**Background**

We are a start-up that supplies water data to fish farms, harbours and coastal researchers. They want to see how the water changes with depth, not only at the surface. We need a solar-powered ocean monitoring buoy with a tethered profiling probe, and the first units must be with users this season.

**Goals**

- Measure temperature and conductivity from the surface down to 15 m, three times a day, for four weeks without a visit.
- Let the probe go down against 30 N of weed or side pull. It must come back up after any fault.
- Send data by wireless LAN, cellular, long-range radio or satellite.
- Carry 3 kg of a customer's sensors, 160 x 160 x 90 mm, reached without opening the main hull joint. Supply them with 12 V, 5 W and RS-232.
- Run at an average of 5 W through two days without sun.

**Constraints**

- Volume: 60 sets a year. Parts should cost no more than US$6,000 a set, and all tooling no more than US$10,000.
- Maker: a small marine-electronics workshop with two assemblers. It cannot pay for injection moulds.
- Transport: the buoy fits in 0.9 x 0.9 x 0.65 m, and the probe in 0.65 x 0.4 x 0.4 m. Together they weigh at most 30 kg, and two people lift them separately.
- Mooring: a DIN 580 eye with an M12 thread, under the hull.
- Loads: a snatch of 1 kN on the tether or on the mooring.
- Sealing: the buoy to IP67, the probe for its full depth. The buoy's main joint stays above still water with the payload aboard.
- Environment: salt water and full sun, with one overhaul a year.

---

## What the sea and the boat crew ask

The loads are 3 kg of payload, a 1 kN snatch, 1.5 bar at 15 m and 30 N against the probe. The buoy uses 5 W x 24 h = 120 Wh a day.

## Getting sensors down 15 m and back

1. **One probe that swims.** A fixed string with sensors at every metre needs 15 sets, which the parts budget rules out. A winch needs a sinker of 30 N, which hangs 30 N x 0.35 m = 10.5 N m on the rim whenever it is out. A swimming probe leaves its line slack.

2. **It floats.** It displaces 5.94 litres and weighs an estimated 5.98 kg: 5.94 x 1.025 - 5.98 = 0.1 kg of lift. With dead drives it rises in water above 5.98 / 5.94 = 1.007 kg/l; a fresher surface layer needs a ring taken out. Three 2 mm stainless rings in its foot set the trim.

3. **Two thrusters of opposite hand.** A single one would turn the probe with its 0.24 N m.
   - Diving at 0.3 m/s takes about 2 N: 1 N of lift and 1.1 N of drag (½ x 1025 x 0.3² x 0.024 m²). The 30 N sets the size.
   - Each 68 mm propeller should give 25 N at 3,400 rpm, or 20 N through its guards.
   - That needs an estimated 0.24 N m. The 350 KV motor gives 0.027 N m/A x 9 A = 0.24 N m rated, and 0.32 at 12 A. It drives directly, without a reducer.
   - The 5 mm shaft runs in two plastic bushes in the water, so there is no shaft seal.
   - Thrust puts 20 N x 55 mm = 1.1 N m on the mount, or 10 N on each screw of the pulling pair.
   - Grids with 2.9 mm gaps keep out the 3 mm line.

4. **Aluminium housing, 130 mm across.** Pressure puts only 0.15 x 65 / 4 = 2.4 MPa into the 4 mm wall. A plastic pipe would bear that too, but an inner rib in metal takes blind M3 threads for mounts and anode, with 3.4 mm left under each. Acetal caps carry two O-rings each, squeezed 20 %.

## A hull without expensive moulds

5. **A bowl under a four-sided cover.** Three panels of 226 x 330 mm would fill a flat 700 mm deck and leave no hatch. With the sun at 20° they give 36 W x sin 20° = 12 W. Four panels at 62° give 12 x (0.99 + 0.16 + 0.16) = 16 W and leave the top free.

6. **Vacuum-formed ASA.** Injection moulds are ruled out, and hand-laid glass fibre takes too much of two assemblers' time. Forming asks for sloping walls and rounded corners. The 6 mm sheet thins to about 4.3 mm in the bowl and 3.7 mm in the cover.

7. **Flotation.** Buoy and payload weigh up to 24 kg and need 23.4 litres; the bowl holds 34 up to the rim. Steel ballast of 3.3 kg and the battery lie low. Foam blocks keep 8.8 litres free of water after a leak.

8. **Joints.** Closed-cell foam of 4 mm is squeezed to 2.5 mm on spacer rings, so screw torque cannot crush it. The payload comes out through a separate top plate.

## Holding the line without a lever on the rim

9. **A hand-wound spool and a cleat.** The spool only stores 18 m of line. The user ties a loop at the site's length and passes it through the cleat's eye and back over both horns. The cleat stands on the rim screws' circle. Hung on the spool's pin, 1 kN would act 53 mm further out and pry at the plastic flanges with 1,000 N x 0.053 m = 53 N m. At the cleat, its two M5 screws see 500 / 14.2 = 35 MPa.

## Power, radio and leads

10. **Batteries.** Two dark days take 240 Wh, or 300 Wh at 80 % use. I take 12.8 V x 30 Ah = 384 Wh. The probe has 14.4 V x 6 Ah = 86 Wh; 84 dives at an estimated 0.7 Wh take 59.

11. **Antennas inside.** Five stand on an aluminium shelf under the plastic top, so none needs a hole in the hull. The probe's own stub antenna unloads it at the surface.

12. **Leads.** Each of the seven power and signal plugs on the electronics box has its own insert and fits no other socket on the box. The five antenna plugs are alike, so each lead needs its antenna's name on a sleeve, and the box the same names beside its jacks; the model has neither yet. Leads to the top are about a metre long, so the cover can stand aside while plugged in. Motor leads run through a strut of the duct and down outside the tube.

13. **Bought parts.** Panels, batteries, charger, sealed box, computers, radios, motors, speed controllers, sensors, underwater connectors, cleat and handles are stock types.

## Making 60 sets

- **Bowl and cover:** formed, then routed. The bowl's keel seat is faced to 3.5 mm, so that its gasket is squeezed evenly.
- **Top plate, hatch ring, foam blocks:** routed from sheet or slab.
- **Gaskets, trays, shelf, bracket, ballast:** laser-cut flat. Only cradle and strap are folded.
- **Keel bolt, spool, pin, post, caps, cone, rings, shafts:** turned, with flats and side ports milled and most other holes drilled in jigs.
- **Probe tube:** drawn tube, bored from both ends up to the rib, then anodised except on the anode's flat.
- **Ducts, guards, mounts, propellers, nose cones, battery cups, keel bed:** printed in PA12 powder. This needs no mould and allows grids and curved channels, which must be open so the powder comes out.
- **Two circuit boards:** four-layer FR4.

## Assembly and service

1. Fit keel bolt, ballast, bed, hull fittings and foam to the bowl.
2. Add cradle, battery, strap and tray.
3. Build the electronics box on the bench, screw it down, and fit the payload deck.
4. Fit hatch ring, panels and top plate to the cover.
5. Make all plugs on the box with the cover standing by, the battery's last; then close the rim, with the spool's bracket and the cleat under four of its screws.
6. Hang the spool on its pin.
7. Build the probe's frame on its lower cap and slide it into the tube. Add thrusters and top cap, and test under vacuum.
8. Add swivel, cone and band, plug in the thrusters, add the rings, trim the probe in seawater, and tie the line.

A panel can be changed alone, since each has its own plug. The probe is charged by hand through its side connector.

## Check against the brief

| Target | Verdict |
|---|---|
| 3 kg payload, 160 x 160 x 90 mm | Met: deck 194 x 190 mm, 106 mm below the leads, under a 224 mm hatch |
| Payload supply | Met at the connector through the hull: 12.5 V x 0.5 A = 6 W, RS-232. A payload wired inside takes that lead's socket on the box |
| Temperature and conductivity, surface to 15 m | Read at about 0.1 m and from about 0.5 m down. While the probe floats, its sensors hang 0.5 m deep, and a plain thermometer in the hull would leave conductivity above that unread. The hull's own sensor therefore reads both, 198 - 38 - 60 = 100 mm under water, through an M12 hole and a four-wire lead. The 0.4 m between the two is bracketed, not sampled, and stays open: the buyer must allow it, or the probe needs sensors near its top too. 15 m is to be tested; the line is 18 m |
| 30 N downward | To be tested; estimate 40 N |
| Four weeks, three dives a day | To be tested; about 100 dives estimated |
| Returns after any fault | Missed for leaks, and for dead drives in weed: 0.1 litre of water uses up the lift, and the probe must be pulled in by its line. It needs a drop weight, borne by added foam and let go by a leak even when the power has failed; both have to be sized for all the water that the tube can take in, and they add drag and count towards the 30 kg. With dead drives it should rise, to be tested in the trim tank, but 1 N of lift won't free it from weed: the release must answer dead drives too, and its weight be sized against the 30 N |
| Four radio routes | Fitted; range to be tested |
| Two days without sun | Met from a full battery if the 5 W include the payload: 384 x 0.8 / 5 = 61 h against 48. With its 5 W on top, 31 h would miss, and panels and battery must grow, the battery to 600 Wh and by some 2 kg; the buyer must say which |
| Transport sizes | Met by the buoy: 798 x 700 x 547 mm in 900 x 900 x 650. The probe, 548 x 322 mm as drawn, is to be checked with drop weight and foam on it |
| 30 kg | To be weighed; estimates run from 24 to 26.5 kg, and drop weight and foam add some 3 kg for about 2.4 litres of water in the tube, or some 3.7 kg against 30 N of weed. That may come to 30.2 kg even without the weight's release, so other parts may have to get lighter |
| M12 mooring eye | Met: thread 24 mm deep in the keel bolt |
| 1 kN snatch | To be tested; the plastic flanges are the weak link, so work out their bending at the cleat first, and add a metal strip under the screw heads if it is too high, as the bracket backs them only from below |
| IP67 and probe seals | To be tested |
| Joint above water | To be tested; 38 mm when level, about 30 at the lowest point, less 4 mm for each kilogram of mooring that hangs on the keel; the buyer has to name that weight |
| A year in seawater and full sun | To be tested; the zinc anode should last longer. The heat under the cover is still to be worked out against the battery's limit |
| 60 sets a year, first units this season | Not shown: assembly hours and lead times have to be worked out |
| Cost and tooling | Not costed, and the price of the hull's sensor is still to be asked for; formed hull, printed small parts and stock modules serve both |

Weak spots that stay open:

- The motors have no torque margin above their rating at full thrust; the 30 N takes some 0.19 N m of the 0.24.
- Paying back 120 Wh takes 6.2 to 6.5 h of bright sun at 45°, before charging losses, so in winter it can't keep up 5 W: the panels must grow, or the buyer agree to less sending.
- Full thrust on a snagged line heels the buoy by an estimated 28° and dips its main joint, so the software must cut thrust when the depth stalls. The probe must never hang from the rim out of the water; a label has to say so.
- The probe's antenna rises only some 24 mm above the water, so packets lost in waves are sent again.
- Whether a flooded buoy floats with its payload is untested: sum what stays solid or dry, and add foam if it is under 23.4 litres.

## A leaking probe stays down

The model that follows doesn't have the drop weight with its foam. This holds up the release, since the brief asks for the probe's return after any fault.

design.py (build123d, millimetres) builds the pieces and their assembly, and ends with product, the parts list, where each made piece names the folder of its shop programs. Its other words: bodies: what moves as one, the first standing still; joins: how the copies of a body hold; joints: a tree, each at 0 in the pose drawn; holds_by: the pair that keeps a setting, or hand, or load; flexible: thin and springy; cables: drawn only; order: each copy with the way it comes from, and how far; show: about six seconds of the product at work; slack: loose by nature, but captive; in_place: wound, tied or threaded where it sits; carries: the load of its use; yearly: how many are made in a year; spec: the ratings, loads, sizes and flows of such a product; drives: what moves each axis; tools: tool points with their payload; balances: it walks, flies, swims or balances. Part 1 of 4:

FILE: design.py
"""Solar monitoring buoy with a tethered profiling probe on two ducted thrusters."""

import functools
import math

from build123d import *


# ---- Hull: +x of the hull points through the middle of a panel to the spool
HULL_TURN = -45
RIM_R = 350
RIM_Z = 198  # underside of the flange
BOWL_R = 345  # the bowl is a spherical cap
BOWL_T = 4.3  # 6 mm sheet as drawn down
COVER_T = 3.7  # 6 mm sheet as drawn down
FLANGE_BLEND = 6
COVER_H = 308
COVER_SLOPE = 62
COVER_FOOT = 307  # axis to a flat face, at the flange
FLAT_HALF = 114  # half the width of a flat face
EDGE_R_FOOT, EDGE_R_TOP, EDGE_TURN = 20, 29, 40  # blends from a flat face into the crowned corner
COVER_TOP_BLEND = 8
SPONGE_T, SPONGE_GAP = 4, 2.5  # closed-cell EPDM under cover and top plate, soft enough for plastic flanges
GASKET_T, FITTING_GAP = 2, 1.45  # solid EPDM under the fittings, squeezed by a fifth, and a little more at the crown of the curved seat
SPONGE_SQUEEZE = (SPONGE_T - SPONGE_GAP) / 2  # on each face
RIM_GASKET_R = 316
RIM_SCREW_R = 335
RIM_SCREW_ANGLES = (8, 15.5, 31)  # to each side of a panel's middle
LIMITER_HOLE, RIM_WASHER_T = 12.5, 1.6
CLEAR = {2.5: 2.9, 3: 3.4, 4: 4.5, 5: 5.5, 6: 6.6, 8: 8.4, 10: 10.2, 12: 12.2, 16: 16.25, 20: 20.5}
PITCH = {2.5: 0.45, 3: 0.5, 4: 0.7, 5: 0.8, 6: 1, 8: 1.25, 10: 1.5, 12: 1.75, 20: 2.5}
FLANGE_Z = RIM_Z + BOWL_T + SPONGE_GAP + COVER_T  # top of the flange

# ---- Panels and handles
PANEL_W, PANEL_L, PANEL_T, PANEL_CORNER = 226, 330, 2.6, 8
PANEL_AT = 174.5  # flange to the panel's middle, up the slope
CELL_PITCH, CELL_GAP, CELL_T, CELL_COLUMNS, CELL_ROWS, CELL_CORNER = 44, 1.5, 0.4, 5, 7, 7.5
RIBBON_W, BUS_W, BUS_AT, TAB_X = 2, 3.5, 160, 94.5
STUD_X, STUD_Y, STUD_HEAD = 107, 157.5, 5
STUD_L, STUD_HOLE = 12, 4.5  # M3; the cover's holes leave room for its growth in the sun
PANEL_BED_T, PANEL_BED_IN = 2, 1  # foam tape under each panel seals it and takes up the same growth
LEAD_AT, LEAD_HOLE, LEAD_STUB, LEAD_STUB_D = 300, 15, 8, 12.5  # potted lead behind each panel, tight in a grommet that passes its M8 plug
JUNCTION_AT, JUNCTION, JUNCTION_XS = 200, (76, 30, 26), (-27, -9, 9, 27)  # an M8 socket for each panel
LEAD_LEVELS, LEAD_LIFT, CLIP_AT = (262, 275, 0, 268), 18, 60  # each lead runs round the inside of the cover at its own level
HANDLE_R, HANDLE_L, HANDLE_W, HANDLE_H, HANDLE_HOLES, HANDLE_SEAT = 326, 120, 20, 34, 102, 5
VENT_TURN, VENT_Z, VENT_HOLE, VENT_D = 45, 180, 6, 19  # a membrane behind a hole in one corner

# ---- Top plate and the antenna shelf under it
TOP_HALF, TOP_CORNER, TOP_T = 142, 29, 4
TOP_SCREW_LINE, TOP_SCREW_PITCH, TOP_SCREWS_A_SIDE, TOP_SINK = 125, 42, 6, 9
HATCH_HALF, HATCH_CORNER = 112, 20
TOP_GASKET_HALF, TOP_GASKET_CORNER = 136, 24
RING_W, RING_CORNER, RING_T = 16, 16, 10  # of the cover's plastic, so that both grow alike and their joint stays tight
RING_INSERT, RING_HOLE_DEPTH = (5, 6), 7.5  # the inserts' holes are blind, so that no screw passes the seal by
BEACON_AT, PORT_AT, SWITCH_AT = (28, -56), (-15, 66), (-86, 52)
BEACON_M, PORT_M, SWITCH_M = 20, 40, 22  # M20 x 1.5 and M40 x 1.5 entries, 22 mm panel switch
BEACON_FLANGE, DOME_D, DOME_H = 42, 35, 22
SHELF_POST, SHELF_DROP = 98, 40
SHELF_HALF, SHELF_CORNER, SHELF_T = 106, 12, 1.5
ANTENNAS = {"Satellite": (70, 62), "Position": (0, 0), "Cellular": (-70, -70), "Long range": (-70, -8), "Wireless": (76, -62)}
ANTENNA_D, ANTENNA_H, GROMMET_HOLE = 44, 18, 15  # the grommets pass the M8 plugs of beacon and main switch
TOP_Z = FLANGE_Z + COVER_H + SPONGE_GAP  # underside of the top plate
SHELF_Z = TOP_Z - SHELF_DROP - SHELF_T

# ---- Keel, ballast and frame
KEEL_D, KEEL_T, KEEL_M, KEEL_L, KEEL_THREAD, KEEL_RELIEF = 64, 3, 20, 74, 25, (16.4, 4)
KEEL_SEAT_D, KEEL_SEAT_T = 68, 3.5  # the bowl is faced to this wall within 0.1, under the thinnest that forming leaves
KEEL_GASKET_T, KEEL_GASKET_GAP = 3, 2.4  # solid EPDM, squeezed by 17 to 23 % when the discs meet the sleeve
KEEL_LAND, KEEL_LAND_H = 44, 2  # it centres the gasket and stays clear of the bowl, which bears only the gasket's push
KEEL_SLEEVE, KEEL_SLEEVE_FLAT = 34, 14.5  # it passes through the bowl, and carries the nut's load from metal to metal
KEEL_SHANK, KEEL_SHANK_FLAT, KEEL_FLAT_L, KEEL_PLAY = 25, 10.3, 10, 0.2  # the two flats clock the ballast plate to the bowl
MOORING_M, MOORING_DEPTH = 12, 24  # takes a DIN 580 M12 mooring eye when the buoy is launched
KEEL_SEAT_Z = KEEL_T + KEEL_GASKET_GAP
KEEL_Z = KEEL_SEAT_Z + KEEL_SEAT_T - BOWL_T  # the flat under the bowl, as formed
DISC_D, DISC_T, DISCS = 100, 10, 3
BALLAST = (230, 110, 8)
BED_R, BED_BORE_R, BED_T, BED_RIBS, BED_SCREW_R, BED_SCREW_ANGLES, BED_BOSS, BED_INSERT = 125, 58, 2.5, 12, 76, (30, 150, 210, 330), 14, (6, 10)
LIMBER_D, LIMBER_Z = 6, 14.5  # each bay of the bed drains to the middle, so a leak anywhere reaches the bilge probe
BILGE_R, BILGE_ANGLE, BILGE_STEM, BILGE_PINS, BILGE_H = 74, 195, 16, 13, 11  # its pins end 3 mm over the bed, 60 under the battery
FRAME_X = -20  # the frame stands off centre and trims the spool
POST_X, POST_Y, FOOT_H, POST_H = 105, 45, 30, 150
BATTERY, TERMINAL_X, TERMINAL_Y, TERMINAL_H = (166, 175, 125), 58, 66, 2
SHEET_T, BEND_R = 2, 2
CRADLE_L, CRADLE_W, CRADLE_H, CRADLE_T = 240, 184, 30, 3  # bent to a radius of its thickness
STRAP_W, STRAP_IN, STRAP_FOOT, STRAP_SCREW_X = 30, 170, 26, 102
PAD_X, PAD_T, PAD_GAP = 62, 6, 4  # near the strap's legs, where it is stiff
CLINCH_HOLE = 6.4
TRAY_X, TRAY_Y, TRAY_CLIP_X, TRAY_CLIP_Y, TRAY_T = 120, 132, 80, 65, 3
FUSE_AT, FUSE, FUSE_HOLES = (108, 12), (14, 28, 26), 38  # on the tray's ledge, under the hatch
PAYLOAD_DECK, PAYLOAD_POST_X, PAYLOAD_POST_Y, PAYLOAD_POST_H = (194, 190, 3), 87, 85, 100  # over the box; it passes the hatch, like the box's lid
PAYLOAD_PITCH, PAYLOAD_GRID, STRAP_SLOT, STRAP_SLOT_AT = 40, (5, 4), (32, 5), (40, 84)  # M5 holes, and slots for two straps of 25
FOAM_R, FOAM_Z, FOAM_H, FOAM_EDGE, FOAM_ANGLE = 175, 105, 80, 8, 70
HULL_PORT_TURN, SEA_SENSOR_DIP, PAYLOAD_PORT_DIP = 70, 38, 50  # degrees round the hull, and up from the keel; between two foam blocks
BALLAST_Z = KEEL_Z + BOWL_T + DISCS * DISC_T
CRADLE_Z = BALLAST_Z + BALLAST[2] + FOOT_H
BATTERY_Z = CRADLE_Z + CRADLE_T
TRAY_Z = BATTERY_Z + POST_H

# ---- Sealed electronics box on the tray
BOX, BOX_WALL, BOX_LID_H, BOX_CORNER = (160, 220, 78), 3, 14, 8
BOX_EAR_X, BOX_EAR_Y, BOX_POST_X, BOX_POST_Y = 64, 120, 72, 102
CHASSIS, CHASSIS_T, CHASSIS_Z, CHASSIS_SCREW_X, CHASSIS_SCREW_Y = (148, 208), 3, 10, 68, 42
SOCKET_Z, BATTERY_SOCKET_Y, SOCKET_H, SOCKET_BACK = 56, -20, 7, 8  # the sockets go in from inside, so their pigtails pass no hole
SOCKET_YS = {"Box": -62, "Bilge": -34, "Top": -10, "Main": 14, "Payload": 38, "Sea": 62}  # solar trunk, bilge probe, beacon, main switch, payload, sea sensor
M12_LEADS, M12_PLUG_L = ("Box", "Battery"), 47
M8_PLUG_D, M8_PLUG_L, M8_THREAD = 10, 32, 6  # IEC 61076-2-104, moulded onto all other leads; it passes the 10.4 core of an M12 x 1.5 nut
SMA_Z, SMA_PITCH, SMA_D, SMA_PLUG_L = 66, 24, 6.35, 20
PCB_T = 1.6
POWER_BOARD, POWER_BOARD_HOLES, BOARD_LIFT = (124, 76), (116, 68), 8
POWER_BOARD_PLUGS = {"solar": (-41, -16, 90), "top": (-27, 10, 90), "payload": (-40, 30, 0), "sea": (-21, 30, 0), "bilge": (-30, -19, 90), "modem": (-22, -30, 0), "computer": (10, -30, 0), "battery": (40, 10, 0), "charger": (10, 27, 0)}
BEACON_PIN_PITCH, BEACON_PIN_HOLE = 3.96, 1.7  # JST VH header of four pins
COMPUTER_AT, COMPUTER, HAT_HOLES, HAT_LIFT = (18, -73), (85, 56), (58, 49), 12  # Raspberry Pi HAT hole pattern
MODEM_AT, MODEM, MODEM_HOLES, MODULE_LIFT = (-48, -73), (45, 45), (38, 38), 10
CHARGER_AT, CHARGER, CHARGER_HOLES = (8, 74), (96, 48, 22), 106
# Mated plugs on the boards: two are alike only where supply and pins are
SIGNAL_PLUG, SOLAR_PLUG, SENSOR_PLUG, BILGE_PLUG, BEACON_PLUG = (12.4, 5.8, 10), (22.4, 5.8, 10), (9.9, 4.5, 8), (5.9, 4.5, 8), (15.8, 8.5, 16.5)  # JST XH 4 and 8, PH 4 and 2, VH 4
MODEM_PLUG = (14.9, 5.8, 10)  # JST XH 5, so that the leads of modem and computer cannot change places
SUPPLY_PLUG, POWER_PLUG, THRUSTER_PLUG = (5.4, 9.6, 20), (9.6, 9.6, 20), (13.8, 9.6, 20)  # Mini-Fit Jr 2, 4 and 6
PAYLOAD_PLUG, PACK_PLUG = (9.7, 7.4, 17), (15.5, 8.2, 24)  # Micro-Fit 4, XT60
# Those of the probe's bulkhead fittings pass the 8.4 core of an M10 nut
BUS_PLUG, SERIAL_PLUG, SWITCH_PLUG, CHARGE_PLUG = (6.8, 3.2, 6), (7.5, 3.4, 6), (4.5, 3.4, 6), (7, 3.8, 8)  # PicoBlade 4, JST ZH 4 and 2, EH 2
BOX_Z = TRAY_Z + TRAY_T
CHASSIS_TOP = CHASSIS_Z + CHASSIS_T

# ---- Line spool and cleat under the rim
SPOOL_X, SPOOL_H, SPOOL_R, SPOOL_LIP = 388, 55, 60, 5
SPOOL_WAIST, SPOOL_BELL = 43, 17
FINGER_R, FINGER_D, FINGER_DEPTH = 32, 18, 9  # two holes under the bell to wind it by
SPOOL_HUB, SPOOL_BORE, PIN_PLAY = 14, 16, 0.2  # acetal swells in water
PIN_M, PIN_THREAD, PIN_RELIEF, PIN_HOLE = 10, 20, (7.7, 3), 11
PIN_HEAD_D, PIN_HEAD_T, PIN_KEY, PIN_KEY_DEPTH, PIN_PILOT = 26, 4, 8, 6, (8.2, 8)
BRACKET_T, BRACKET_W, BRACKET_NOSE, BRACKET_BLEND = 8, 26, 16, 20
BRACKET_ANGLES = (-RIM_SCREW_ANGLES[0], *RIM_SCREW_ANGLES)  # it runs on behind the spool, under four rim screws
CLEAT_L, CLEAT_W, CLEAT_H, CLEAT_EYE, CLEAT_HOLES, CLEAT_LEG = 65, 15, 18, 10, 24, 12
BALL_D, BALL_BORE, BALL_AT, BALL_WAY = 20, 4, (-7, 20, 8), (0.6, -0.8, 0)  # a stop ball on the line: too large for the cleat's eye, too tight for a knot
POST_D, POST_L = 22, 30
POST_TAP, POST_FLATS, POST_FLATS_H = (17, 20), 19, 10
LANYARD_Z, LANYARD_GROOVE_R, LANYARD_GROOVE_W = 6, 9, 4
LINE_D, DIVE = 3, 15000  # 18 m of line
DRAG_GAP, DRAG_T, DRAG_BOW, DRAG_R = 0.9, 0.4, 0.9, 13.5  # the spring washer is squeezed into this gap
SPOOL_Z = RIM_Z - BRACKET_T - DRAG_GAP - SPOOL_H

# ---- Probe: its heights count from its foot
PROBE_AT, PROBE_TURN, PROBE_R = (668, -270), -25, 65
FOOT_RING_H, LOWER_RING_H, UPPER_RING_H, BAND_H, TUBE_L, CONE_H = 60, 56, 40, 62, 280, 50
BAND_Z = FOOT_RING_H + LOWER_RING_H + UPPER_RING_H
TUBE_Z = BAND_Z + BAND_H
TUBE_TOP = TUBE_Z + TUBE_L
BORE_R, RIB_R, RIB_H, SEAL_LEAD = 61, 55, 68, 3  # seal bore 122 H8
ANODE, ANODE_HOLES, ANODE_ANGLE = (14, 36, 9), 48, 90  # 32 g of zinc on the tube's back: over a year at 1.7 mA
ANODE_SEAT_R, ANODE_SEAT_W = 64.6, 18  # it lies on a flat that is left bare
MOUTH_R, MOUTH_L, COLLAR_R = 61.8, 9, 61.6  # the O-rings pass the screw holes untouched
SPIGOT_R, SPIGOT_L, GROOVE_R, GROOVE_W, GROOVES_AT = 60.8, 28, 58.6, 4.15, (15.5, 22.5)  # for O-rings 117 x 3
CAP_SCREW_AT, TOP_SCREW_ANGLES, LOWER_SCREW_ANGLES = 6, (80, 100, 260, 280), (0, 90, 180)
CAP_FLANGE_R, TOP_FLANGE_T, TOP_HOLLOW_R, TOP_HOLLOW_H = 63, 6, 50, 9
PRY_ANGLES, PRY_R, PRY_D, PRY_H = (135, 315), 58, 40, 6  # notches in both caps, where a blade levers against the tube's end
TOP_PORT_R, TOP_PORT_ANGLES, TOP_POCKET_D, TOP_POCKET_H = 30, (0, 180, 90), 22, 22  # relief valve, test plug and antenna stand in pockets of the cone that open into its well
AERIAL_D, AERIAL_L, AERIAL_HOLE = 8, 43, 9  # the antenna rises to the cone's crown, the part of the probe that floats clear
CONE_TOP_R, CONE_SKIRT = 33, 10
WELL_R, WELL_FLOOR, CONE_SCREW_R, CONE_SCREW_ANGLES, SCUPPER_W = 23, 6, 18, (45, 225), 10  # the well drains through a scupper at the back
EYE_STEM, SWIVEL_FLATS, SWIVEL_H, EYE_RISE, EYE_R, EYE_WIRE = 16, 17, 7, 17, 9.5, 5
KEY_SLOT = (26, SWIVEL_FLATS + 0.3, 6)  # length, width, corner: the well's floor passes the eye and holds two flats of the stud, which cannot unscrew
CAP_BODY_H, CAP_FLOOR, CAP_HOLLOW_R, PORT_R, PORTS = 40, 14, 42, 29, 8
SIDE_PORT_DROP, SIDE_PORT_SEAT, SIDE_PORT_D = 17, 62, 20
RING_BORE_R, REGISTER_R, REGISTER_H, SEAM = 46, 60, 4, 0.8
TIE_R, TIE_ANGLES, TIE_L = 53, (90, 210, 330), 180
CABLE_ENTRY_Z, NOTCH_Z, NOTCH_W, BLEED_ANGLES = 128, 136, 24, (60, 140)
FLOOD_ANGLES, FLOOD_D = (28, 66, 114, 152), 25  # with the notches they open half of the bore's area, at the back
SENSOR_TIP_Z, THRUSTER_SOCKET_L, THRUSTER_PLUG_L = 10, 8, 26  # the sensors reach down to the water that the foot meets
FOOT_RECESS_R, FOOT_RECESS_H, FOOT_EDGE = 61, 40, 2
TIE_SPRING_D, TIE_SPRING_WIRE, TIE_SPRING_L, TIE_SPRING_FREE = 9.6, 1.6, 12, 14.5  # 80 N a rod, within 20 N as the rings grow and shrink
TRIM_T, TRIMS = 2, 3  # each is 1 % of the probe; with all its leads in, they leave it 1 to 2 % buoyant in seawater
ROD_R, ROD_ANGLES, ROD_L, ROD_DEPTH = 49, (30, 150, 270), 160, 10
FRAME_R, WINDOW_R, WINDOW_W, WINDOW_ANGLE = 54, 39.5, 7.5, 70
PACK_R, PACK_H, CUP_T, CUP_H, CUP_BORE_R = 32, 72, 3, 12, 20
DECK_Z, DECK_T, DECK_POST_R, DECK_POST_H = 385, 3, 48.5, 50
ESC_X, ESC, ESC_HOLES = 24, (18, 32, 9), 39
DECK_HOLE, DECK_HOLE_Y = 24, 6  # its grommet passes the plugs of pack and speed controllers
PROBE_BOARD_R, LOGGER, LOGGER_HOLES, LOGGER_AT = 53, (65, 30), (58, 23), (0, -20)
RADIO_JACK = (-20, -3)  # U.FL, on the radio that is stacked on the computer
PROBE_BOARD_PLUGS = {"battery": (0, 21.5, 270), "right": (17, 8, 0), "left": (-17, 8, 0)}
PACK_PIN_PITCH, PACK_PIN_HOLE = 7.2, 4.5  # XT60 header
CUP_Z = TUBE_Z + SPIGOT_L + 4.7  # on the rods' nuts
PROBE_BOARD_Z = DECK_Z + DECK_T + DECK_POST_H

# ---- Thrusters: their heights count from the middle of the duct
THRUSTER_X, THRUSTER_Z = 120, 318
MOUNT_H, MOUNT_T, MOUNT_ANGLE, MOUNT_FACE, MOUNT_PAD = 70, 6, 27, 74, 28
MOUNT_SCREW_ANGLE, MOUNT_SCREW_Z, MOUNT_SEAT_R = 20, 27, 68.5
FOOT_SCREW_Y, FOOT_SCREW_Z, FOOT_SEAT = 9, 13, 69
DUCT_R, DUCT_H, THROAT_R, STRUT_T = 41, 40, 35, 2.4
GUARD_BAR, GUARD_GAP, GUARD_RINGS, GUARD_RIBS, GUARD_H = 1.2, 2.9, 4, 8, 4  # a grid inside each end of the duct, too fine for the line
GUARD_SEAT_R, GUARD_PLAY, GUARD_BARB, GUARD_BARB_W, GUARD_BARB_Z = 36, 0.15, 0.55, 6, 1.6  # the lower one snaps in
HUB_R, HUB_Z, HUB_TOP, NOSE_TOP, TAIL_Z = 16, 8.5, 22, 42, -53
MOTOR_Z, MOTOR_R, BASE_T, STATOR_R, STATOR_L, BELL_L, BELL_END = 14, 14, 5, 11.2, 26, 27, 5.8  # 2218 outrunner
MOTOR_SCREW_R, PROP_SCREW_R, SHAFT_D, SHAFT_L, CLIP_D, CLIP_W = 9.5, 8, 5, 37, 4, 0.8
SHAFT_PRESS, SHAFT_RUN, SHIM_T = 5.04, 4.96, 0.5  # knurled in the rotor, and running in the bushes
PROP_R, PROP_PITCH, PROP_Z, BLADES = 34, 62, -4, 3
BLADE_SECTIONS = ((13, 17, 2.4), (24, 25, 1.8), (35, 25, 1.3))  # radius, chord, thickness
MOTOR_LEAD_D, MOTOR_LEAD_Z, MOTOR_LEAD_R, MOTOR_LEAD_BEND = 4.5, 11.5, 68, 14
BELL_Z = MOTOR_Z - BASE_T - 1 - BELL_L  # the rotor's end face

UP = (Align.CENTER, Align.CENTER, Align.MIN)
DOWN = (Align.CENTER, Align.CENTER, Align.MAX)
FLIP = Rot(180, 0, 0)
QUARTERS = (0, 90, 180, 270)


def polar(radius, angle, z=0.0):
    return Vector(radius, 0, z).rotate(Axis.Z, angle)


def facing(point, way):
    """A place whose z axis points the given way."""
    return Plane(origin=point, z_dir=way).location


def radial(radius, angle, z):
    """A place on a round wall, its z axis pointing outward."""
    return Plane(origin=polar(radius, angle, z), x_dir=polar(1, angle + 90), z_dir=polar(1, angle)).location


def corners(x, y):
    return [(sx * x, sy * y) for sx, sy in ((1, 1), (-1, 1), (-1, -1), (1, -1))]


def pattern(centre, spacing):
    return [(centre[0] + x, centre[1] + y) for x, y in corners(spacing[0] / 2, spacing[1] / 2)]


def on_bowl(dip):
    """The seat of a through-hull fitting."""
    way = polar(math.sin(math.radians(dip)), HULL_PORT_TURN, -math.cos(math.radians(dip)))
    return facing(Vector(0, 0, BOWL_R) + way * BOWL_R, way)


def cover_corner(z):
    """Axis to the crown of a corner of the cover, z above the flange."""
    turn, edge = math.radians(EDGE_TURN), EDGE_R_FOOT + (EDGE_R_TOP - EDGE_R_FOOT) * z / COVER_H
    x, y = COVER_FOOT - z * COVER_RUN - edge * (1 - math.cos(turn)), FLAT_HALF + edge * math.sin(turn)
    return (x + y + (x - y) * math.tan(math.pi / 8 - turn / 2)) / math.sqrt(2)


COVER_RUN = 1 / math.tan(math.radians(COVER_SLOPE))
FACES = [Rot(0, 0, turn) * Plane(origin=(COVER_FOOT, 0, 0), x_dir=(0, 1, 0), z_dir=(1, 0, COVER_RUN)).location for turn in QUARTERS]
VENT = facing(polar(cover_corner(VENT_Z), VENT_TURN, VENT_Z), polar(1, VENT_TURN, (cover_corner(0) - cover_corner(COVER_H)) / COVER_H))
BRACKET_HOLES = [polar(RIM_SCREW_R, angle) for angle in BRACKET_ANGLES]
CLEAT_SEAT = Rot(0, 0, sum(BRACKET_ANGLES[-2:]) / 2) * Pos(RIM_SCREW_R, 0, 0) * Rot(0, 0, 90) * FLIP  # x along the rim, y outward
CLEAT_SCREWS = [CLEAT_SEAT * Pos(side * CLEAT_HOLES / 2, 0) for side in (1, -1)]
RIM_HOLES = [polar(RIM_SCREW_R, turn + side * angle) for turn in QUARTERS for angle in RIM_SCREW_ANGLES for side in (1, -1)]
HANDLES = [Rot(0, 0, turn + 45) * Pos(HANDLE_R, 0, 0) * Rot(0, 0, 90) for turn in QUARTERS]
HANDLE_SCREWS = [(place * Pos(side * HANDLE_HOLES / 2, 0, 0)).position for place in HANDLES for side in (1, -1)]
FLANGE_HOLES = RIM_HOLES + HANDLE_SCREWS
STUDS = [face * Pos(x, PANEL_AT + y) for face in FACES for x, y in corners(STUD_X, STUD_Y)]
BED_SCREWS = [polar(BED_SCREW_R, angle) for angle in BED_SCREW_ANGLES]
BILGE_AT = polar(BILGE_R, BILGE_ANGLE)
FUSE_SCREWS = [(FUSE_AT[0], FUSE_AT[1] + side * FUSE_HOLES / 2) for side in (1, -1)]
PAYLOAD_POSTS = corners(PAYLOAD_POST_X, PAYLOAD_POST_Y)
TOP_HOLES = [Vector(TOP_SCREW_LINE, (k - (TOP_SCREWS_A_SIDE - 1) / 2) * TOP_SCREW_PITCH).rotate(Axis.Z, turn) for turn in QUARTERS for k in range(TOP_SCREWS_A_SIDE)]
TOP_PORTS = ((BEACON_AT, BEACON_M + 0.5), (PORT_AT, PORT_M + 0.5), (SWITCH_AT, SWITCH_M + 0.25))
HAT_AT = (COMPUTER_AT[0] - 10, COMPUTER_AT[1])
SMA_XS = [(k - (len(ANTENNAS) - 1) / 2) * SMA_PITCH for k in range(len(ANTENNAS))]
PORT_ANGLES = [(k + 0.5) * 360 / PORTS for k in range(PORTS)]
PORT_USE = dict(zip(("right", "pressure", "left", "charge", "temperature", "conductivity", "altimeter", "switch"), PORT_ANGLES))  # charge and switch are blanked, and the side ports' leads rise over them
PROBE_SIGNAL_PLUGS = {"pressure": BUS_PLUG, "temperature": BUS_PLUG, "conductivity": SERIAL_PLUG, "altimeter": SERIAL_PLUG, "charge": CHARGE_PLUG, "switch": SWITCH_PLUG}
TOP_CAP_PORTS = [Pos(polar(TOP_PORT_R, angle, TOP_FLANGE_T)) for angle in TOP_PORT_ANGLES]
CONE_SCREWS = [polar(CONE_SCREW_R, angle) for angle in CONE_SCREW_ANGLES]
FINGER_HOLES = [Pos(side * FINGER_R, 0) * FLIP for side in (1, -1)]
LOGGER_PLUG = (0, 38, 0)
CHARGER_SCREWS = [(CHARGER_AT[0] + side * CHARGER_HOLES / 2, CHARGER_AT[1]) for side in (1, -1)]
ESC_SCREWS = corners(ESC_X, ESC_HOLES / 2)
MOUNT_SCREWS = [(side * MOUNT_SCREW_ANGLE, level * MOUNT_SCREW_Z) for side, level in corners(1, 1)]


def section(*points):
    """Half a section for a revolve about z, through points (r, z); a third number rounds that corner."""
    with BuildSketch(Plane.XZ) as half:
        with BuildLine():
            Polyline(*[point[:2] for point in points], close=True)
        make_face()
        for r, z, blend in (point for point in points if len(point) == 3):
            fillet(half.vertices().sort_by_distance((r, z, 0))[0], blend)
    return half.sketch


def tapped(place, size, depth, drilled):
    """A blind tapped hole below a place: the thread, the core hole beyond it and the drill's point."""
    core = round(size - PITCH[size], 1) / 2
    with BuildPart() as hole:
        revolve(section((0, 1), (size / 2, 1), (size / 2, -depth), (core, -depth), (core, -drilled), (0, -drilled - core * math.tan(math.radians(20)))), axis=Axis.Z)
    return place * hole.part


def pocket(place, diameter, depth):
    """A blind hole below a place, with the point of a 118 degree drill."""
    r = diameter / 2
    with BuildPart() as hole:
        revolve(section((0, 1), (r, 1), (r, -depth), (0, -depth - r / math.tan(math.radians(118 / 2)))), axis=Axis.Z)
    return place * hole.part


def bored(place, diameter, depth, above=1):
    """A plain hole below a place."""
    with BuildPart() as hole:
        with Locations((0, 0, above)):
            Cylinder(diameter / 2, depth + above, align=DOWN)
    return place * hole.part


def keyed_hole(diameter, flat, corner=0):
    """The outline of a hole for one of the keel bolt's flats."""
    with BuildSketch() as hole:
        Circle(diameter / 2 + KEEL_PLAY)
        with Locations((flat + KEEL_PLAY, 0)):
            Rectangle(diameter, diameter, align=(Align.MIN, Align.CENTER), mode=Mode.SUBTRACT)
        if corner:
            fillet(hole.vertices().group_by(Axis.X)[-1], corner)
    return hole.sketch


# ==== Hull


def bowl_body(inset, reach=RIM_R, top=RIM_Z + 10):
    """The bowl's outside, moved in by inset, filled up to top."""
    radius, floor, flange = BOWL_R - inset, KEEL_Z + inset, RIM_Z + inset
    flat, mouth = (math.sqrt(radius**2 - (BOWL_R - z) ** 2) for z in (floor, flange))
    with BuildPart() as body:
        with BuildSketch(Plane.XZ) as half:
            with BuildLine():
                RadiusArc((flat, floor), (mouth, flange), -radius)
                Polyline((mouth, flange), (reach, flange), (reach, top), (0, top), (0, floor), (flat, floor))
            make_face()
            fillet(half.vertices().sort_by_distance((mouth, flange, 0))[0], FLANGE_BLEND + inset)
        revolve(axis=Axis.Z)
    return body.part


def bowl_keel_hole():
    return keyed_hole(KEEL_SLEEVE, KEEL_SLEEVE_FLAT, 4)


def make_bowl():
    with BuildPart() as bowl:
        add(bowl_body(0))
        add(bowl_body(BOWL_T, RIM_R + 5, RIM_Z + 20), mode=Mode.SUBTRACT)
        with BuildSketch():
            add(bowl_keel_hole())
            with Locations(*FLANGE_HOLES):
                Circle(CLEAR[6] / 2)
        extrude(amount=RIM_Z + BOWL_T, mode=Mode.SUBTRACT)
        Cylinder(KEEL_SEAT_D / 2, KEEL_SEAT_Z, align=UP, mode=Mode.SUBTRACT)  # the keel gasket's seat
        add(bored(on_bowl(SEA_SENSOR_DIP), CLEAR[12], 2 * BOWL_T), mode=Mode.SUBTRACT)
        add(bored(on_bowl(PAYLOAD_PORT_DIP), CLEAR[16], 2 * BOWL_T), mode=Mode.SUBTRACT)
    return bowl.part


def cover_outline(z, inset):
    """Four flats, joined by blends and crowned corners."""
    turn, side = math.radians(EDGE_TURN), inset / math.sin(math.radians(COVER_SLOPE))
    half, edge = COVER_FOOT - z * COVER_RUN - side, EDGE_R_FOOT + (EDGE_R_TOP - EDGE_R_FOOT) * z / COVER_H - side
    x, y = half - edge * (1 - math.cos(turn)), FLAT_HALF + edge * math.sin(turn)
    with BuildSketch(Plane.XY.offset(z)) as outline:
        with BuildLine():
            for quarter in QUARTERS:
                a, b, c, d, e = (Vector(point).rotate(Axis.Z, quarter) for point in ((half, -FLAT_HALF), (half, FLAT_HALF), (x, y), (y, x), (FLAT_HALF, half)))
                Line(a, b)
                TangentArc(b, c, tangent=polar(1, quarter + 90))
                TangentArc(c, d, tangent=polar(1, quarter + 90 + EDGE_TURN))
                TangentArc(e, d, tangent=polar(1, quarter))
        make_face()
    return outline.sketch.face()


def cover_body(inset, reach=RIM_R, depth=10):
    """The cover's outside, moved in by inset, filled down to depth under the flange."""
    with BuildPart() as body:
        loft([cover_outline(z - inset, inset) for z in (0, COVER_H)], ruled=True)
        fillet(body.edges().group_by(Axis.Z)[-1], COVER_TOP_BLEND - inset)
        with Locations((0, 0, -depth)):
            Cylinder(reach, depth - inset, align=UP)
        fillet(body.faces().filter_by(Plane.XY).sort_by(Axis.Z)[1].inner_wires()[0].edges(), FLANGE_BLEND + inset)
    return body.part


def make_cover():
    with BuildPart() as cover:
        add(cover_body(0))
        add(cover_body(COVER_T, RIM_R + 5, 20), mode=Mode.SUBTRACT)
        with BuildSketch():
            with Locations(*FLANGE_HOLES):
                Circle(CLEAR[6] / 2)
        extrude(amount=2 * COVER_T, both=True, mode=Mode.SUBTRACT)
        with BuildSketch(Plane.XY.offset(COVER_H)):
            RectangleRounded(2 * HATCH_HALF, 2 * HATCH_HALF, HATCH_CORNER)
            with Locations(*TOP_HOLES):
                Circle(CLEAR[4] / 2)
        extrude(amount=-2 * COVER_T, mode=Mode.SUBTRACT)
        add([bored(face * Pos(0, LEAD_AT), LEAD_HOLE, 2 * COVER_T) for face in FACES], mode=Mode.SUBTRACT)
        add([bored(stud, STUD_HOLE, COVER_T + 1) for stud in STUDS], mode=Mode.SUBTRACT)
        add(bored(VENT, VENT_HOLE, 2 * COVER_T), mode=Mode.SUBTRACT)
    return cover.part


def make_rim_gasket():
    with BuildPart() as gasket:
        with BuildSketch():
            Circle(RIM_R)
            Circle(RIM_GASKET_R, mode=Mode.SUBTRACT)
            with Locations(*FLANGE_HOLES):
                Circle(LIMITER_HOLE / 2, mode=Mode.SUBTRACT)
        extrude(amount=SPONGE_T)
    return gasket.part


def make_hatch_ring():
    outer, inner = (2 * TOP_SCREW_LINE + side * RING_W for side in (1, -1))
    with BuildPart() as ring:
        with BuildSketch():
            RectangleRounded(outer, outer, RING_CORNER + RING_W / 2)
            RectangleRounded(inner, inner, RING_CORNER - RING_W / 2, mode=Mode.SUBTRACT)
        extrude(amount=RING_T)
        add([bored(Pos(hole.X, hole.Y, RING_T), RING_INSERT[0], RING_HOLE_DEPTH) for hole in TOP_HOLES], mode=Mode.SUBTRACT)  # heat-set inserts
    return ring.part


def make_top_gasket():
    with BuildPart() as gasket:
        with BuildSketch():
            RectangleRounded(2 * TOP_GASKET_HALF, 2 * TOP_GASKET_HALF, TOP_GASKET_CORNER)
            RectangleRounded(2 * HATCH_HALF, 2 * HATCH_HALF, HATCH_CORNER, mode=Mode.SUBTRACT)
            with Locations(*TOP_HOLES):
                Circle(LIMITER_HOLE / 2, mode=Mode.SUBTRACT)
        extrude(amount=SPONGE_T)
    return gasket.part


def make_top_plate():
    with BuildPart() as plate:
        with BuildSketch():
            RectangleRounded(2 * TOP_HALF, 2 * TOP_HALF, TOP_CORNER)
            for centre, diameter in TOP_PORTS:
                with Locations(centre):
                    Circle(diameter / 2, mode=Mode.SUBTRACT)
            with Locations(*corners(SHELF_POST, SHELF_POST)):
                Circle(CLEAR[4] / 2, mode=Mode.SUBTRACT)
        extrude(amount=TOP_T)
        with Locations(*[hole + Vector(0, 0, TOP_T) for hole in TOP_HOLES]):
            CounterSinkHole(CLEAR[4] / 2, TOP_SINK / 2, counter_sink_angle=90)
    return plate.part


def make_antenna_shelf():
    with BuildPart() as shelf:
        with BuildSketch():
            RectangleRounded(2 * SHELF_HALF, 2 * SHELF_HALF, SHELF_CORNER)
            for centres, diameter in ((corners(SHELF_POST, SHELF_POST), CLEAR[4]), (ANTENNAS.values(), CLEAR[12]), ((BEACON_AT, SWITCH_AT), GROMMET_HOLE), ((PORT_AT,), PORT_M)):
                with Locations(*centres):
                    Circle(diameter / 2, mode=Mode.SUBTRACT)
        extrude(amount=SHELF_T)
    return shelf.part


def make_panel_bed():
    with BuildPart() as bed:
        with BuildSketch():
            RectangleRounded(PANEL_W - 2 * PANEL_BED_IN, PANEL_L - 2 * PANEL_BED_IN, PANEL_CORNER - PANEL_BED_IN)
            with Locations((0, LEAD_AT - PANEL_AT)):
                Circle(LEAD_HOLE / 2 + 3, mode=Mode.SUBTRACT)
            with Locations(*corners(STUD_X, STUD_Y)):
                Circle(CLEAR[3] / 2, mode=Mode.SUBTRACT)
        extrude(amount=PANEL_BED_T)
    return bed.part


def make_panel_laminate():
    with BuildPart() as laminate:
        with BuildSketch():
            RectangleRounded(PANEL_W, PANEL_L, PANEL_CORNER)
            with Locations(*corners(STUD_X, STUD_Y)):
                Circle(1.5, mode=Mode.SUBTRACT)
        extrude(amount=PANEL_T)
        with Locations((0, LEAD_AT - PANEL_AT)):
            Cylinder(LEAD_STUB_D / 2, PANEL_BED_T + LEAD_STUB, align=DOWN)
    return laminate.part


def make_panel_stud():
    """Set into a corner of the laminate by its maker; the laminate's back lies on z = 0."""
    head = STUD_HEAD / 2
    with BuildPart() as stud:
        revolve(section((0, -STUD_L), (1.2, -STUD_L), (1.5, 0.3 - STUD_L), (1.5, PANEL_T), (head, PANEL_T), (head - 0.3, PANEL_T + CELL_T), (0, PANEL_T + CELL_T)), axis=Axis.Z)
    return stud.part


def make_panel_cells():
    """The string of cut cells with the ribbons that join them."""
    with BuildPart() as cells:
        with BuildSketch():
            with GridLocations(CELL_PITCH, CELL_PITCH, CELL_COLUMNS, CELL_ROWS):
                Rectangle(CELL_PITCH - CELL_GAP, CELL_PITCH - CELL_GAP)
            with GridLocations(3 * CELL_PITCH, 3 * CELL_PITCH, 2, 2):
                RegularPolygon(CELL_CORNER, 4, mode=Mode.SUBTRACT)
            with GridLocations(CELL_PITCH, 0, CELL_COLUMNS, 1):
                Rectangle(RIBBON_W, PANEL_L)
            with Locations((TAB_X, 0)):
                with GridLocations(0, PANEL_L - CELL_PITCH / 2, 1, 2):
                    Rectangle(RIBBON_W, CELL_PITCH / 2)
                with GridLocations(0, 2 * BUS_AT, 1, 2):
                    Rectangle(TAB_X + (CELL_COLUMNS - 1) * CELL_PITCH / 2, BUS_W, align=(Align.MAX, Align.CENTER))
        extrude(amount=CELL_T)
    return cells.part


def make_handle():
    end, grip, crown = HANDLE_L / 2, 36, 260
    with BuildPart() as handle:
        with BuildSketch(Plane.XZ):
            with BuildLine():
                Polyline((-grip, HANDLE_H - 2.5), (-end, 15), (-end, 0), (end, 0), (end, 15), (grip, HANDLE_H - 2.5))
                ThreePointArc((grip, HANDLE_H - 2.5), (0, HANDLE_H), (-grip, HANDLE_H - 2.5))
            make_face()
        extrude(amount=HANDLE_W / 2, both=True)
        fillet(handle.edges().filter_by(lambda edge: edge.center().Z > 1), 3)
        with BuildSketch(Plane.XZ) as opening:
            Polygon((-44, -1), (44, -1), (40, 21), (-40, 21), align=None)
            fillet(opening.vertices().group_by(Axis.Y)[-1], 7)
            with Locations((0, 7.5)):
                with GridLocations(16, 0, 4, 1):  # finger scallops
                    Circle(15.5)
        extrude(amount=HANDLE_W, both=True, mode=Mode.SUBTRACT)
        studs = [(9 * (k - (count - 1) / 2), y) for y, count in ((-5, 8), (0, 7), (5, 8)) for k in range(count)]
        with Locations(*[(x, y, HANDLE_H - x * x / (2 * crown) - 1) for x, y in studs]):
            Cylinder(2, 1.8, align=UP)
        with GridLocations(HANDLE_HOLES, 0, 2, 1):
            with Locations((0, 0, HANDLE_H)):
                CounterBoreHole(CLEAR[6] / 2, 5.5, HANDLE_H - HANDLE_SEAT)
    return handle.part


# ==== Keel, ballast and frame


KEEL_STEP, KEEL_SHOULDER, KEEL_NECK = KEEL_T + KEEL_LAND_H, KEEL_SEAT_Z + KEEL_SEAT_T, KEEL_L - KEEL_THREAD - KEEL_RELIEF[1]  # where land, sleeve and shank end
KEEL_FLATS = ((KEEL_SLEEVE_FLAT, KEEL_STEP), (KEEL_SHANK_FLAT, KEEL_NECK - KEEL_FLAT_L))  # from the axis, and from what height


def make_keel_bolt():
    head, land, sleeve, shank, root, crest = (size / 2 for size in (KEEL_D, KEEL_LAND, KEEL_SLEEVE, KEEL_SHANK, KEEL_RELIEF[0], KEEL_M))
    with BuildPart() as bolt:
        revolve(section((0, 0), (head - 1, 0), (head, 1), (head, KEEL_T), (land, KEEL_T), (land, KEEL_STEP), (sleeve, KEEL_STEP), (sleeve, KEEL_SHOULDER - 0.4), (sleeve - 0.4, KEEL_SHOULDER), (shank, KEEL_SHOULDER),
                        (shank, KEEL_NECK - 0.6), (shank - 0.6, KEEL_NECK), (root, KEEL_NECK), (root, KEEL_L - KEEL_THREAD), (crest, KEEL_L - KEEL_THREAD), (crest, KEEL_L - 1.6), (crest - 1.6, KEEL_L), (0, KEEL_L)), axis=Axis.Z)
        with Locations(*[(flat, 0, z) for flat, z in KEEL_FLATS]):
            Box(KEEL_D, KEEL_D, KEEL_FLAT_L, align=(Align.MIN, Align.CENTER, Align.MIN), mode=Mode.SUBTRACT)
        add(tapped(FLIP, MOORING_M, MOORING_DEPTH, MOORING_DEPTH + 6), mode=Mode.SUBTRACT)
    return bolt.part


def washer(bore, outside, thickness):
    with BuildPart() as ring:
        Cylinder(outside / 2, thickness, align=UP)
        Hole(bore / 2)
    return ring.part


def make_keel_gasket():
    return washer(KEEL_LAND + 2, KEEL_D - 2, KEEL_GASKET_T)


def make_fitting_gasket():
    return washer(CLEAR[12], 19, GASKET_T)


def make_connector_gasket():
    return washer(CLEAR[16], 24, GASKET_T)


def make_ballast_disc():
    return washer(KEEL_SHANK + 2 * KEEL_PLAY, DISC_D, DISC_T)


def make_ballast_plate():
    with BuildPart() as plate:
        with BuildSketch():
            RectangleRounded(*BALLAST[:2], 10)
            with Locations((-FRAME_X, 0)):
                add(keyed_hole(KEEL_SHANK, KEEL_SHANK_FLAT), mode=Mode.SUBTRACT)
                with Locations(*BED_SCREWS):
                    Circle(CLEAR[5] / 2, mode=Mode.SUBTRACT)
                with Locations(BILGE_AT):
                    Circle(CLEAR[12] / 2, mode=Mode.SUBTRACT)
            with Locations(*corners(POST_X, POST_Y)):
                Circle(3, mode=Mode.SUBTRACT)
        extrude(amount=BALLAST[2])
    return plate.part


def make_keel_bed():
    """A ribbed dish, bonded into the bowl under the ballast plate: it spreads the frame's rocking and the mooring's pull."""
    with BuildPart() as bed:
        with Locations((0, 0, BALLAST_Z)):
            Cylinder(BED_R, BALLAST_Z, align=DOWN)
        add(bowl_body(BOWL_T + BED_T), mode=Mode.SUBTRACT)
        with BuildSketch():
            Circle(BED_BORE_R + BED_T)
            with PolarLocations((BED_R - 1) / 2, BED_RIBS):
                Rectangle(BED_R - 1, BED_T)
            with Locations(*BED_SCREWS):
                Circle(BED_BOSS / 2)
        extrude(amount=BALLAST_Z)
        add(bowl_body(BOWL_T), mode=Mode.INTERSECT)
        add(bored(Pos(0, 0, BALLAST_Z), 2 * BED_BORE_R, BALLAST_Z), mode=Mode.SUBTRACT)
        add([bored(Pos(centre.X, centre.Y, BALLAST_Z), BED_INSERT[0], BED_INSERT[1] + 1.5) for centre in BED_SCREWS], mode=Mode.SUBTRACT)  # heat-set inserts
        add([bored(radial(BED_BORE_R + BED_T, (k + 0.5) * 360 / BED_RIBS, LIMBER_Z), LIMBER_D, 2 * BED_T) for k in range(BED_RIBS)], mode=Mode.SUBTRACT)
    return bed.part


def make_battery_cradle():
    with BuildPart() as cradle:
        with BuildSketch(Plane.YZ) as channel:
            Rectangle(CRADLE_W, CRADLE_H, align=(Align.CENTER, Align.MIN))
            fillet(channel.vertices().group_by(Axis.Y)[0], 2 * CRADLE_T)
            with Locations((0, CRADLE_T)):
                RectangleRounded(CRADLE_W - 2 * CRADLE_T, 2 * CRADLE_H, CRADLE_T, align=(Align.CENTER, Align.MIN), mode=Mode.SUBTRACT)
        extrude(amount=CRADLE_L / 2, both=True)
        with Locations(*corners(POST_X, POST_Y)):
            Hole(CLEAR[6] / 2)
        with GridLocations(2 * STRAP_SCREW_X, 0, 2, 1):
            Hole(CLINCH_HOLE / 2)
    return cradle.part


def make_battery_strap():
    inner, outer, top = STRAP_IN / 2, STRAP_IN / 2 + SHEET_T, BATTERY[2] + PAD_GAP
    small, large = BEND_R, BEND_R + SHEET_T
    with BuildPart() as strap:
        extrude(section((0, top), (inner, top, small), (inner, 0, large), (inner + STRAP_FOOT, 0), (inner + STRAP_FOOT, SHEET_T), (outer, SHEET_T, small), (outer, top + SHEET_T, large), (0, top + SHEET_T)), STRAP_W / 2, both=True)
        with Locations((STRAP_SCREW_X, 0)):
            Hole(CLEAR[6] / 2)
        mirror(about=Plane.YZ)
    return strap.part


def make_battery_pad():
    with BuildPart() as pad:
        with BuildSketch():
            RectangleRounded(STRAP_W - 2, STRAP_W - 2, 3)
        extrude(amount=PAD_T)
    return pad.part


def make_equipment_tray():
    with BuildPart() as tray:
        with BuildSketch() as plan:
            side = [(TRAY_CLIP_X, -TRAY_Y), (TRAY_X, -TRAY_CLIP_Y), (TRAY_X, TRAY_CLIP_Y), (TRAY_CLIP_X, TRAY_Y)]
            Polygon(*side, *[(-x, -y) for x, y in side], align=None)
            fillet(plan.vertices(), 10)
            with GridLocations(0, 120, 1, 2):
                RectangleRounded(120, 90, 15, mode=Mode.SUBTRACT)
            for centres, diameter in ((corners(POST_X, POST_Y) + PAYLOAD_POSTS, CLEAR[6]), (corners(BOX_EAR_X, BOX_EAR_Y), CLINCH_HOLE), (FUSE_SCREWS, 3)):
                with Locations(*centres):
                    Circle(diameter / 2, mode=Mode.SUBTRACT)
        extrude(amount=TRAY_T)
    return tray.part


def make_payload_deck():
    with BuildPart() as deck:
        with BuildSketch():
            RectangleRounded(*PAYLOAD_DECK[:2], 10)
            with Locations(*PAYLOAD_POSTS):
                Circle(CLEAR[6] / 2, mode=Mode.SUBTRACT)
            with GridLocations(PAYLOAD_PITCH, PAYLOAD_PITCH, *PAYLOAD_GRID):
                Circle(CLEAR[5] / 2, mode=Mode.SUBTRACT)
            with Locations(*corners(*STRAP_SLOT_AT)):
                SlotOverall(*STRAP_SLOT, mode=Mode.SUBTRACT)
        extrude(amount=PAYLOAD_DECK[2])
    return deck.part


def make_reserve_foam():
    """A closed-cell block that lies on the bowl's inside; z counts from its top face."""
    radius, centre = BOWL_R - BOWL_T, BOWL_R - FOAM_Z - FOAM_H
    top, bottom = (math.sqrt(radius**2 - (centre + depth) ** 2) for depth in (FOAM_EDGE, FOAM_H))
    with BuildPart() as foam:
        with BuildSketch(Plane.XZ.rotated((0, 0, -FOAM_ANGLE / 2))):
            with BuildLine():
                Polyline((top, -FOAM_EDGE), (top, 0), (FOAM_R, 0), (FOAM_R, -FOAM_H), (bottom, -FOAM_H))
                RadiusArc((bottom, -FOAM_H), (top, -FOAM_EDGE), -radius)
            make_face()
        revolve(axis=Axis.Z, revolution_arc=FOAM_ANGLE)
    return foam.part

def make_battery():
    with BuildPart() as battery:
        Box(*BATTERY, align=UP)
        fillet(battery.edges(), 4)
        with Locations(*[(TERMINAL_X, side * TERMINAL_Y, BATTERY[2]) for side in (1, -1)]):
            Cylinder(7, TERMINAL_H, align=UP)
        add([bored(Pos(TERMINAL_X, side * TERMINAL_Y, BATTERY[2] + TERMINAL_H), 5, 10) for side in (1, -1)], mode=Mode.SUBTRACT)
    return battery.part


def make_ring_terminal():
    with BuildPart() as terminal:
        with BuildSketch():
            SlotCenterPoint((6, 0), (12, 0), 10)
            Circle(2.65, mode=Mode.SUBTRACT)
        extrude(amount=1)
        with Locations((10, 0, 0)):
            Box(14, 6, 6, align=(Align.MIN, Align.CENTER, Align.MIN))
    return terminal.part


def make_fuse_holder():
    return potted(FUSE, FUSE_HOLES, 90)


# ==== Electronics box


def box_shell(height, floor):
    """Walls, floor and corner posts of the enclosure's base or lid."""
    with BuildPart() as shell:
        with BuildSketch():
            RectangleRounded(*BOX[:2], BOX_CORNER)
        extrude(amount=height)
        with BuildSketch(Plane.XY.offset(floor)):
            Rectangle(BOX[0] - 2 * BOX_WALL, BOX[1] - 2 * BOX_WALL)
            with Locations(*corners(BOX_POST_X + 4, BOX_POST_Y + 4)):
                RectangleRounded(18, 18, 5, mode=Mode.SUBTRACT)
        extrude(amount=height, mode=Mode.SUBTRACT)
    return shell.part


SOCKETS = {**{name: facing((-BOX[0] / 2, y, SOCKET_Z), (-1, 0, 0)) for name, y in SOCKET_YS.items()}, "Battery": facing((BOX[0] / 2, BATTERY_SOCKET_Y, SOCKET_Z), (1, 0, 0))}
SMA_JACKS = [facing((x, -BOX[1] / 2, SMA_Z), (0, -1, 0)) for x in SMA_XS]


def make_electronics_box():
    with BuildPart() as box:
        add(box_shell(BOX[2], BOX_WALL))
        with BuildSketch():
            RectangleRounded(2 * BOX_EAR_X + 24, 2 * BOX_EAR_Y + 16, 8)
            with Locations(*corners(BOX_EAR_X, BOX_EAR_Y)):
                Circle(CLEAR[5] / 2, mode=Mode.SUBTRACT)
        extrude(amount=BOX_WALL)
        with Locations(*corners(CHASSIS_SCREW_X, CHASSIS_SCREW_Y)):
            Cylinder(5, CHASSIS_Z, align=UP)
        holes = [bored(Pos(x, y, CHASSIS_Z), 4, 8) for x, y in corners(CHASSIS_SCREW_X, CHASSIS_SCREW_Y)]
        holes += [bored(Pos(x, y, BOX[2]), 4, 12) for x, y in corners(BOX_POST_X, BOX_POST_Y)]
        holes += [bored(place, CLEAR[16 if name in M12_LEADS else 12], BOX_WALL) for name, place in SOCKETS.items()] + [bored(place, 6.5, BOX_WALL) for place in SMA_JACKS]
        add(holes, mode=Mode.SUBTRACT)
    return box.part


def make_box_lid():
    with BuildPart() as lid:
        add(box_shell(BOX_LID_H, BOX_WALL))
        fillet(lid.edges().group_by(Axis.Z)[0], 2)
        add([bored(Pos(x, y, BOX_LID_H), CLEAR[4], BOX_LID_H) for x, y in corners(BOX_POST_X, BOX_POST_Y)], mode=Mode.SUBTRACT)
        add([bored(Pos(x, y) * FLIP, 8, 6) for x, y in corners(BOX_POST_X, BOX_POST_Y)], mode=Mode.SUBTRACT)
    return lid.part


CHASSIS_TAPS = {3: pattern((0, 0), POWER_BOARD_HOLES) + CHARGER_SCREWS, 2.5: pattern(HAT_AT, HAT_HOLES) + pattern(MODEM_AT, MODEM_HOLES)}


def make_chassis_plate():
    with BuildPart() as plate:
        with BuildSketch():
            Rectangle(*CHASSIS)
            with Locations(*corners(BOX_POST_X + 4, BOX_POST_Y + 4)):
                RectangleRounded(20, 20, 6, mode=Mode.SUBTRACT)
            for size, centres in (*CHASSIS_TAPS.items(), (CLEAR[4], corners(CHASSIS_SCREW_X, CHASSIS_SCREW_Y))):
                with Locations(*centres):
                    Circle(size / 2, mode=Mode.SUBTRACT)
        extrude(amount=CHASSIS_T)
    return plate.part


def circuit(size, holes, hole, parts=()):
    """A board with its mounting holes, and with its larger parts (x, y, length, width, height)."""
    with BuildPart() as board:
        with BuildSketch():
            RectangleRounded(*size, 3)
            with Locations(*holes):
                Circle(hole / 2, mode=Mode.SUBTRACT)
        extrude(amount=PCB_T)
        for x, y, *block in parts:
            with Locations((x, y, PCB_T)):
                Box(*block, align=UP)
    return board.part


def make_power_board():
    with BuildPart() as board:
        add(circuit(POWER_BOARD, pattern((0, 0), POWER_BOARD_HOLES), 3.2))
        with Locations(POWER_BOARD_PLUGS["top"][:2]), GridLocations(0, BEACON_PIN_PITCH, 1, 4):
            Hole(BEACON_PIN_HOLE / 2)
    return board.part


def make_computer():
    return circuit(COMPUTER, pattern((HAT_AT[0] - COMPUTER_AT[0], 0), HAT_HOLES), 2.7, ((-10, 24.5, 50, 5, HAT_LIFT), (-12, 0, 15, 15, 2.4), (4, 0, 10, 14, 1.2), (33, 17, 19, 16, 13), (34, 0, 17, 13, 15), (33, -18, 11, 13, 2)))


def make_radio_board():
    return circuit((65, 56), pattern((0, 0), HAT_HOLES), 2.7, ((-13, 2, 26, 30, 3), (16, 8, 16, 16, 3), (16, -12, 12, 16, 3), (0, 24.5, 50, 5, 6)))


def make_satellite_modem():
    return circuit(MODEM, pattern((0, 0), MODEM_HOLES), 2.7, ((0, 0, 30, 32, 8),))


def potted(body, holes, along):
    """A potted module on a base with two ears."""
    with BuildPart() as module:
        with BuildSketch():
            SlotCenterToCenter(holes, 9, rotation=along)
            with PolarLocations(holes / 2, 2, along):
                Circle(CLEAR[3] / 2, mode=Mode.SUBTRACT)
        extrude(amount=2)
        with BuildSketch():
            RectangleRounded(*body[:2], 2)
        extrude(amount=body[2])
    return module.part


def make_solar_charger():
    return potted(CHARGER, CHARGER_HOLES, 0)


def block(size, blend):
    with BuildPart() as body:
        Box(*size, align=UP)
        fillet(body.edges().filter_by(Axis.Z), blend)
    return body.part


JUNCTION_SOCKETS = [facing((x, -JUNCTION[1] / 2, LEAD_LIFT), (0, -1, 0)) for x in JUNCTION_XS]


def make_harness_junction():
    with BuildPart() as junction:
        add(block(JUNCTION, 4))
        add([bored(place, 8, M8_THREAD + 1) for place in JUNCTION_SOCKETS], mode=Mode.SUBTRACT)
    return junction.part


def make_cable_clip():
    """An adhesive foot with a stem and a split eye; the lead runs along x."""
    with BuildPart() as clip:
        add(block((16, 16, 1.5), 2))
        Cylinder(1.5, LEAD_LIFT, align=UP)
        with Locations(Location((0, 0, LEAD_LIFT), (0, 90, 0))):
            Cylinder(3.5, 4)
            Cylinder(2, 4, mode=Mode.SUBTRACT)
        with Locations((0, 0, LEAD_LIFT)):
            Box(4, 2, 4, align=UP, mode=Mode.SUBTRACT)
    return clip.part


def make_desiccant_pack():
    return block((60, 40, 8), 5)


def board_plug(size):
    """A keyed, latched plug in its header."""
    with BuildPart() as plug:
        Box(size[0], size[1], 0.7 * size[2], align=UP)
        Box(size[0] - 1.2, size[1] - 1.2, size[2], align=UP)
        with Locations((0, size[1] / 2 - 0.2, 0.4 * size[2])):
            Box(3, 1.6, 0.6 * size[2], align=UP)
    return plug.part


def make_signal_plug():
    return board_plug(SIGNAL_PLUG)


def make_modem_plug():
    return board_plug(MODEM_PLUG)


def make_solar_plug():
    return board_plug(SOLAR_PLUG)


def make_power_plug():
    return board_plug(POWER_PLUG)


def make_supply_plug():
    return board_plug(SUPPLY_PLUG)


def make_beacon_plug():
    return board_plug(BEACON_PLUG)


def make_payload_lead_plug():
    return board_plug(PAYLOAD_PLUG)


def make_sensor_plug():
    return board_plug(SENSOR_PLUG)


def make_bilge_lead_plug():
    return board_plug(BILGE_PLUG)


# ==== Fittings that go through a wall: the seat lies on z = 0 and the thread points to -z


def fitting(thread, length, flats, height, *above, groove=False):
    """A threaded stem, a hexagon (or a round head, if flats is negative) and the outline (r, z) of what stands on it."""
    with BuildPart() as body:
        if flats > 0:
            add(hexagon(flats, height))
        else:
            revolve(section((0, 0), (-flats / 2, 0), (-flats / 2, height, height / 2), (0, height)), axis=Axis.Z)
        revolve(section((0, -length), (thread / 2 - 0.6, -length), (thread / 2, 0.6 - length), (thread / 2, 0), (0, 0)), axis=Axis.Z)
        if above:
            revolve(section((0, height), *above), axis=Axis.Z)
        if groove:
            add(washer(10.6, 14.6, 1.2), mode=Mode.SUBTRACT)
    return body.part


def make_beacon():
    with BuildPart() as beacon:
        add(fitting(BEACON_M, 14, -BEACON_FLANGE, 2))
        Cylinder(6, 12, align=UP)
    return beacon.part


def make_beacon_dome():
    r = DOME_D / 2
    with BuildPart() as dome:
        revolve(section((r - 2, 0), (r, 0), (r, DOME_H, 12), (0, DOME_H), (0, DOME_H - 2), (r - 2, DOME_H - 2, 10)), axis=Axis.Z)
    return dome.part


def make_port_plug():
    with BuildPart() as plug:
        add(fitting(PORT_M, 13, -47, 2))
        with Locations((0, 0, 1)):
            Box(24, 3, 1, align=UP, mode=Mode.SUBTRACT)
        with Locations((0, 0, -2)):
            Cylinder(PORT_M / 2 - 3, 11, align=DOWN, mode=Mode.SUBTRACT)
    return plug.part


def make_main_switch():
    return fitting(SWITCH_M, 22, -28, 1.6, (8, 1.6), (8, 2.2), (0, 2.2))


def make_antenna():
    return fitting(12, 10, -ANTENNA_D, ANTENNA_H)


def make_vent():
    with BuildPart() as patch:
        Cylinder(VENT_D / 2, 0.3, align=UP)
    return patch.part


def make_sea_sensor():
    """Four flush ring electrodes on its stem read conductivity, and its tip reads temperature; no pocket holds a bubble."""
    return fitting(12, 24, 19, 6, (6, 6), (6, 24, 2.5), (0, 24))


def make_bilge_probe():
    """Water closes the circuit between its two pins."""
    with BuildPart() as probe:
        add(fitting(12, BILGE_STEM, 17, 5, (4, 5), (4, BILGE_H), (0, BILGE_H)))
        with Locations((0, 0, -BILGE_STEM)), GridLocations(0, 6, 1, 2):
            Cylinder(1, BILGE_PINS, align=DOWN)
    return probe.part


def make_payload_connector():
    return fitting(16, 24, 22, 6, (9, 6), (9, 20, 3), (0, 20))


def panel_socket(thread, flats, size, depth):
    """Its hexagon lies inside the wall; the plug screws into the end of its stem."""
    with BuildPart() as socket:
        add(fitting(thread, BOX_WALL + SOCKET_H, flats, SOCKET_BACK))
        add(bored(Pos(0, 0, -BOX_WALL - SOCKET_H) * FLIP, size, depth), mode=Mode.SUBTRACT)
    return socket.part


def make_box_socket():
    return panel_socket(16, 19, 12, 9)


def make_lead_socket():
    return panel_socket(12, 15, 8, M8_THREAD + 1)
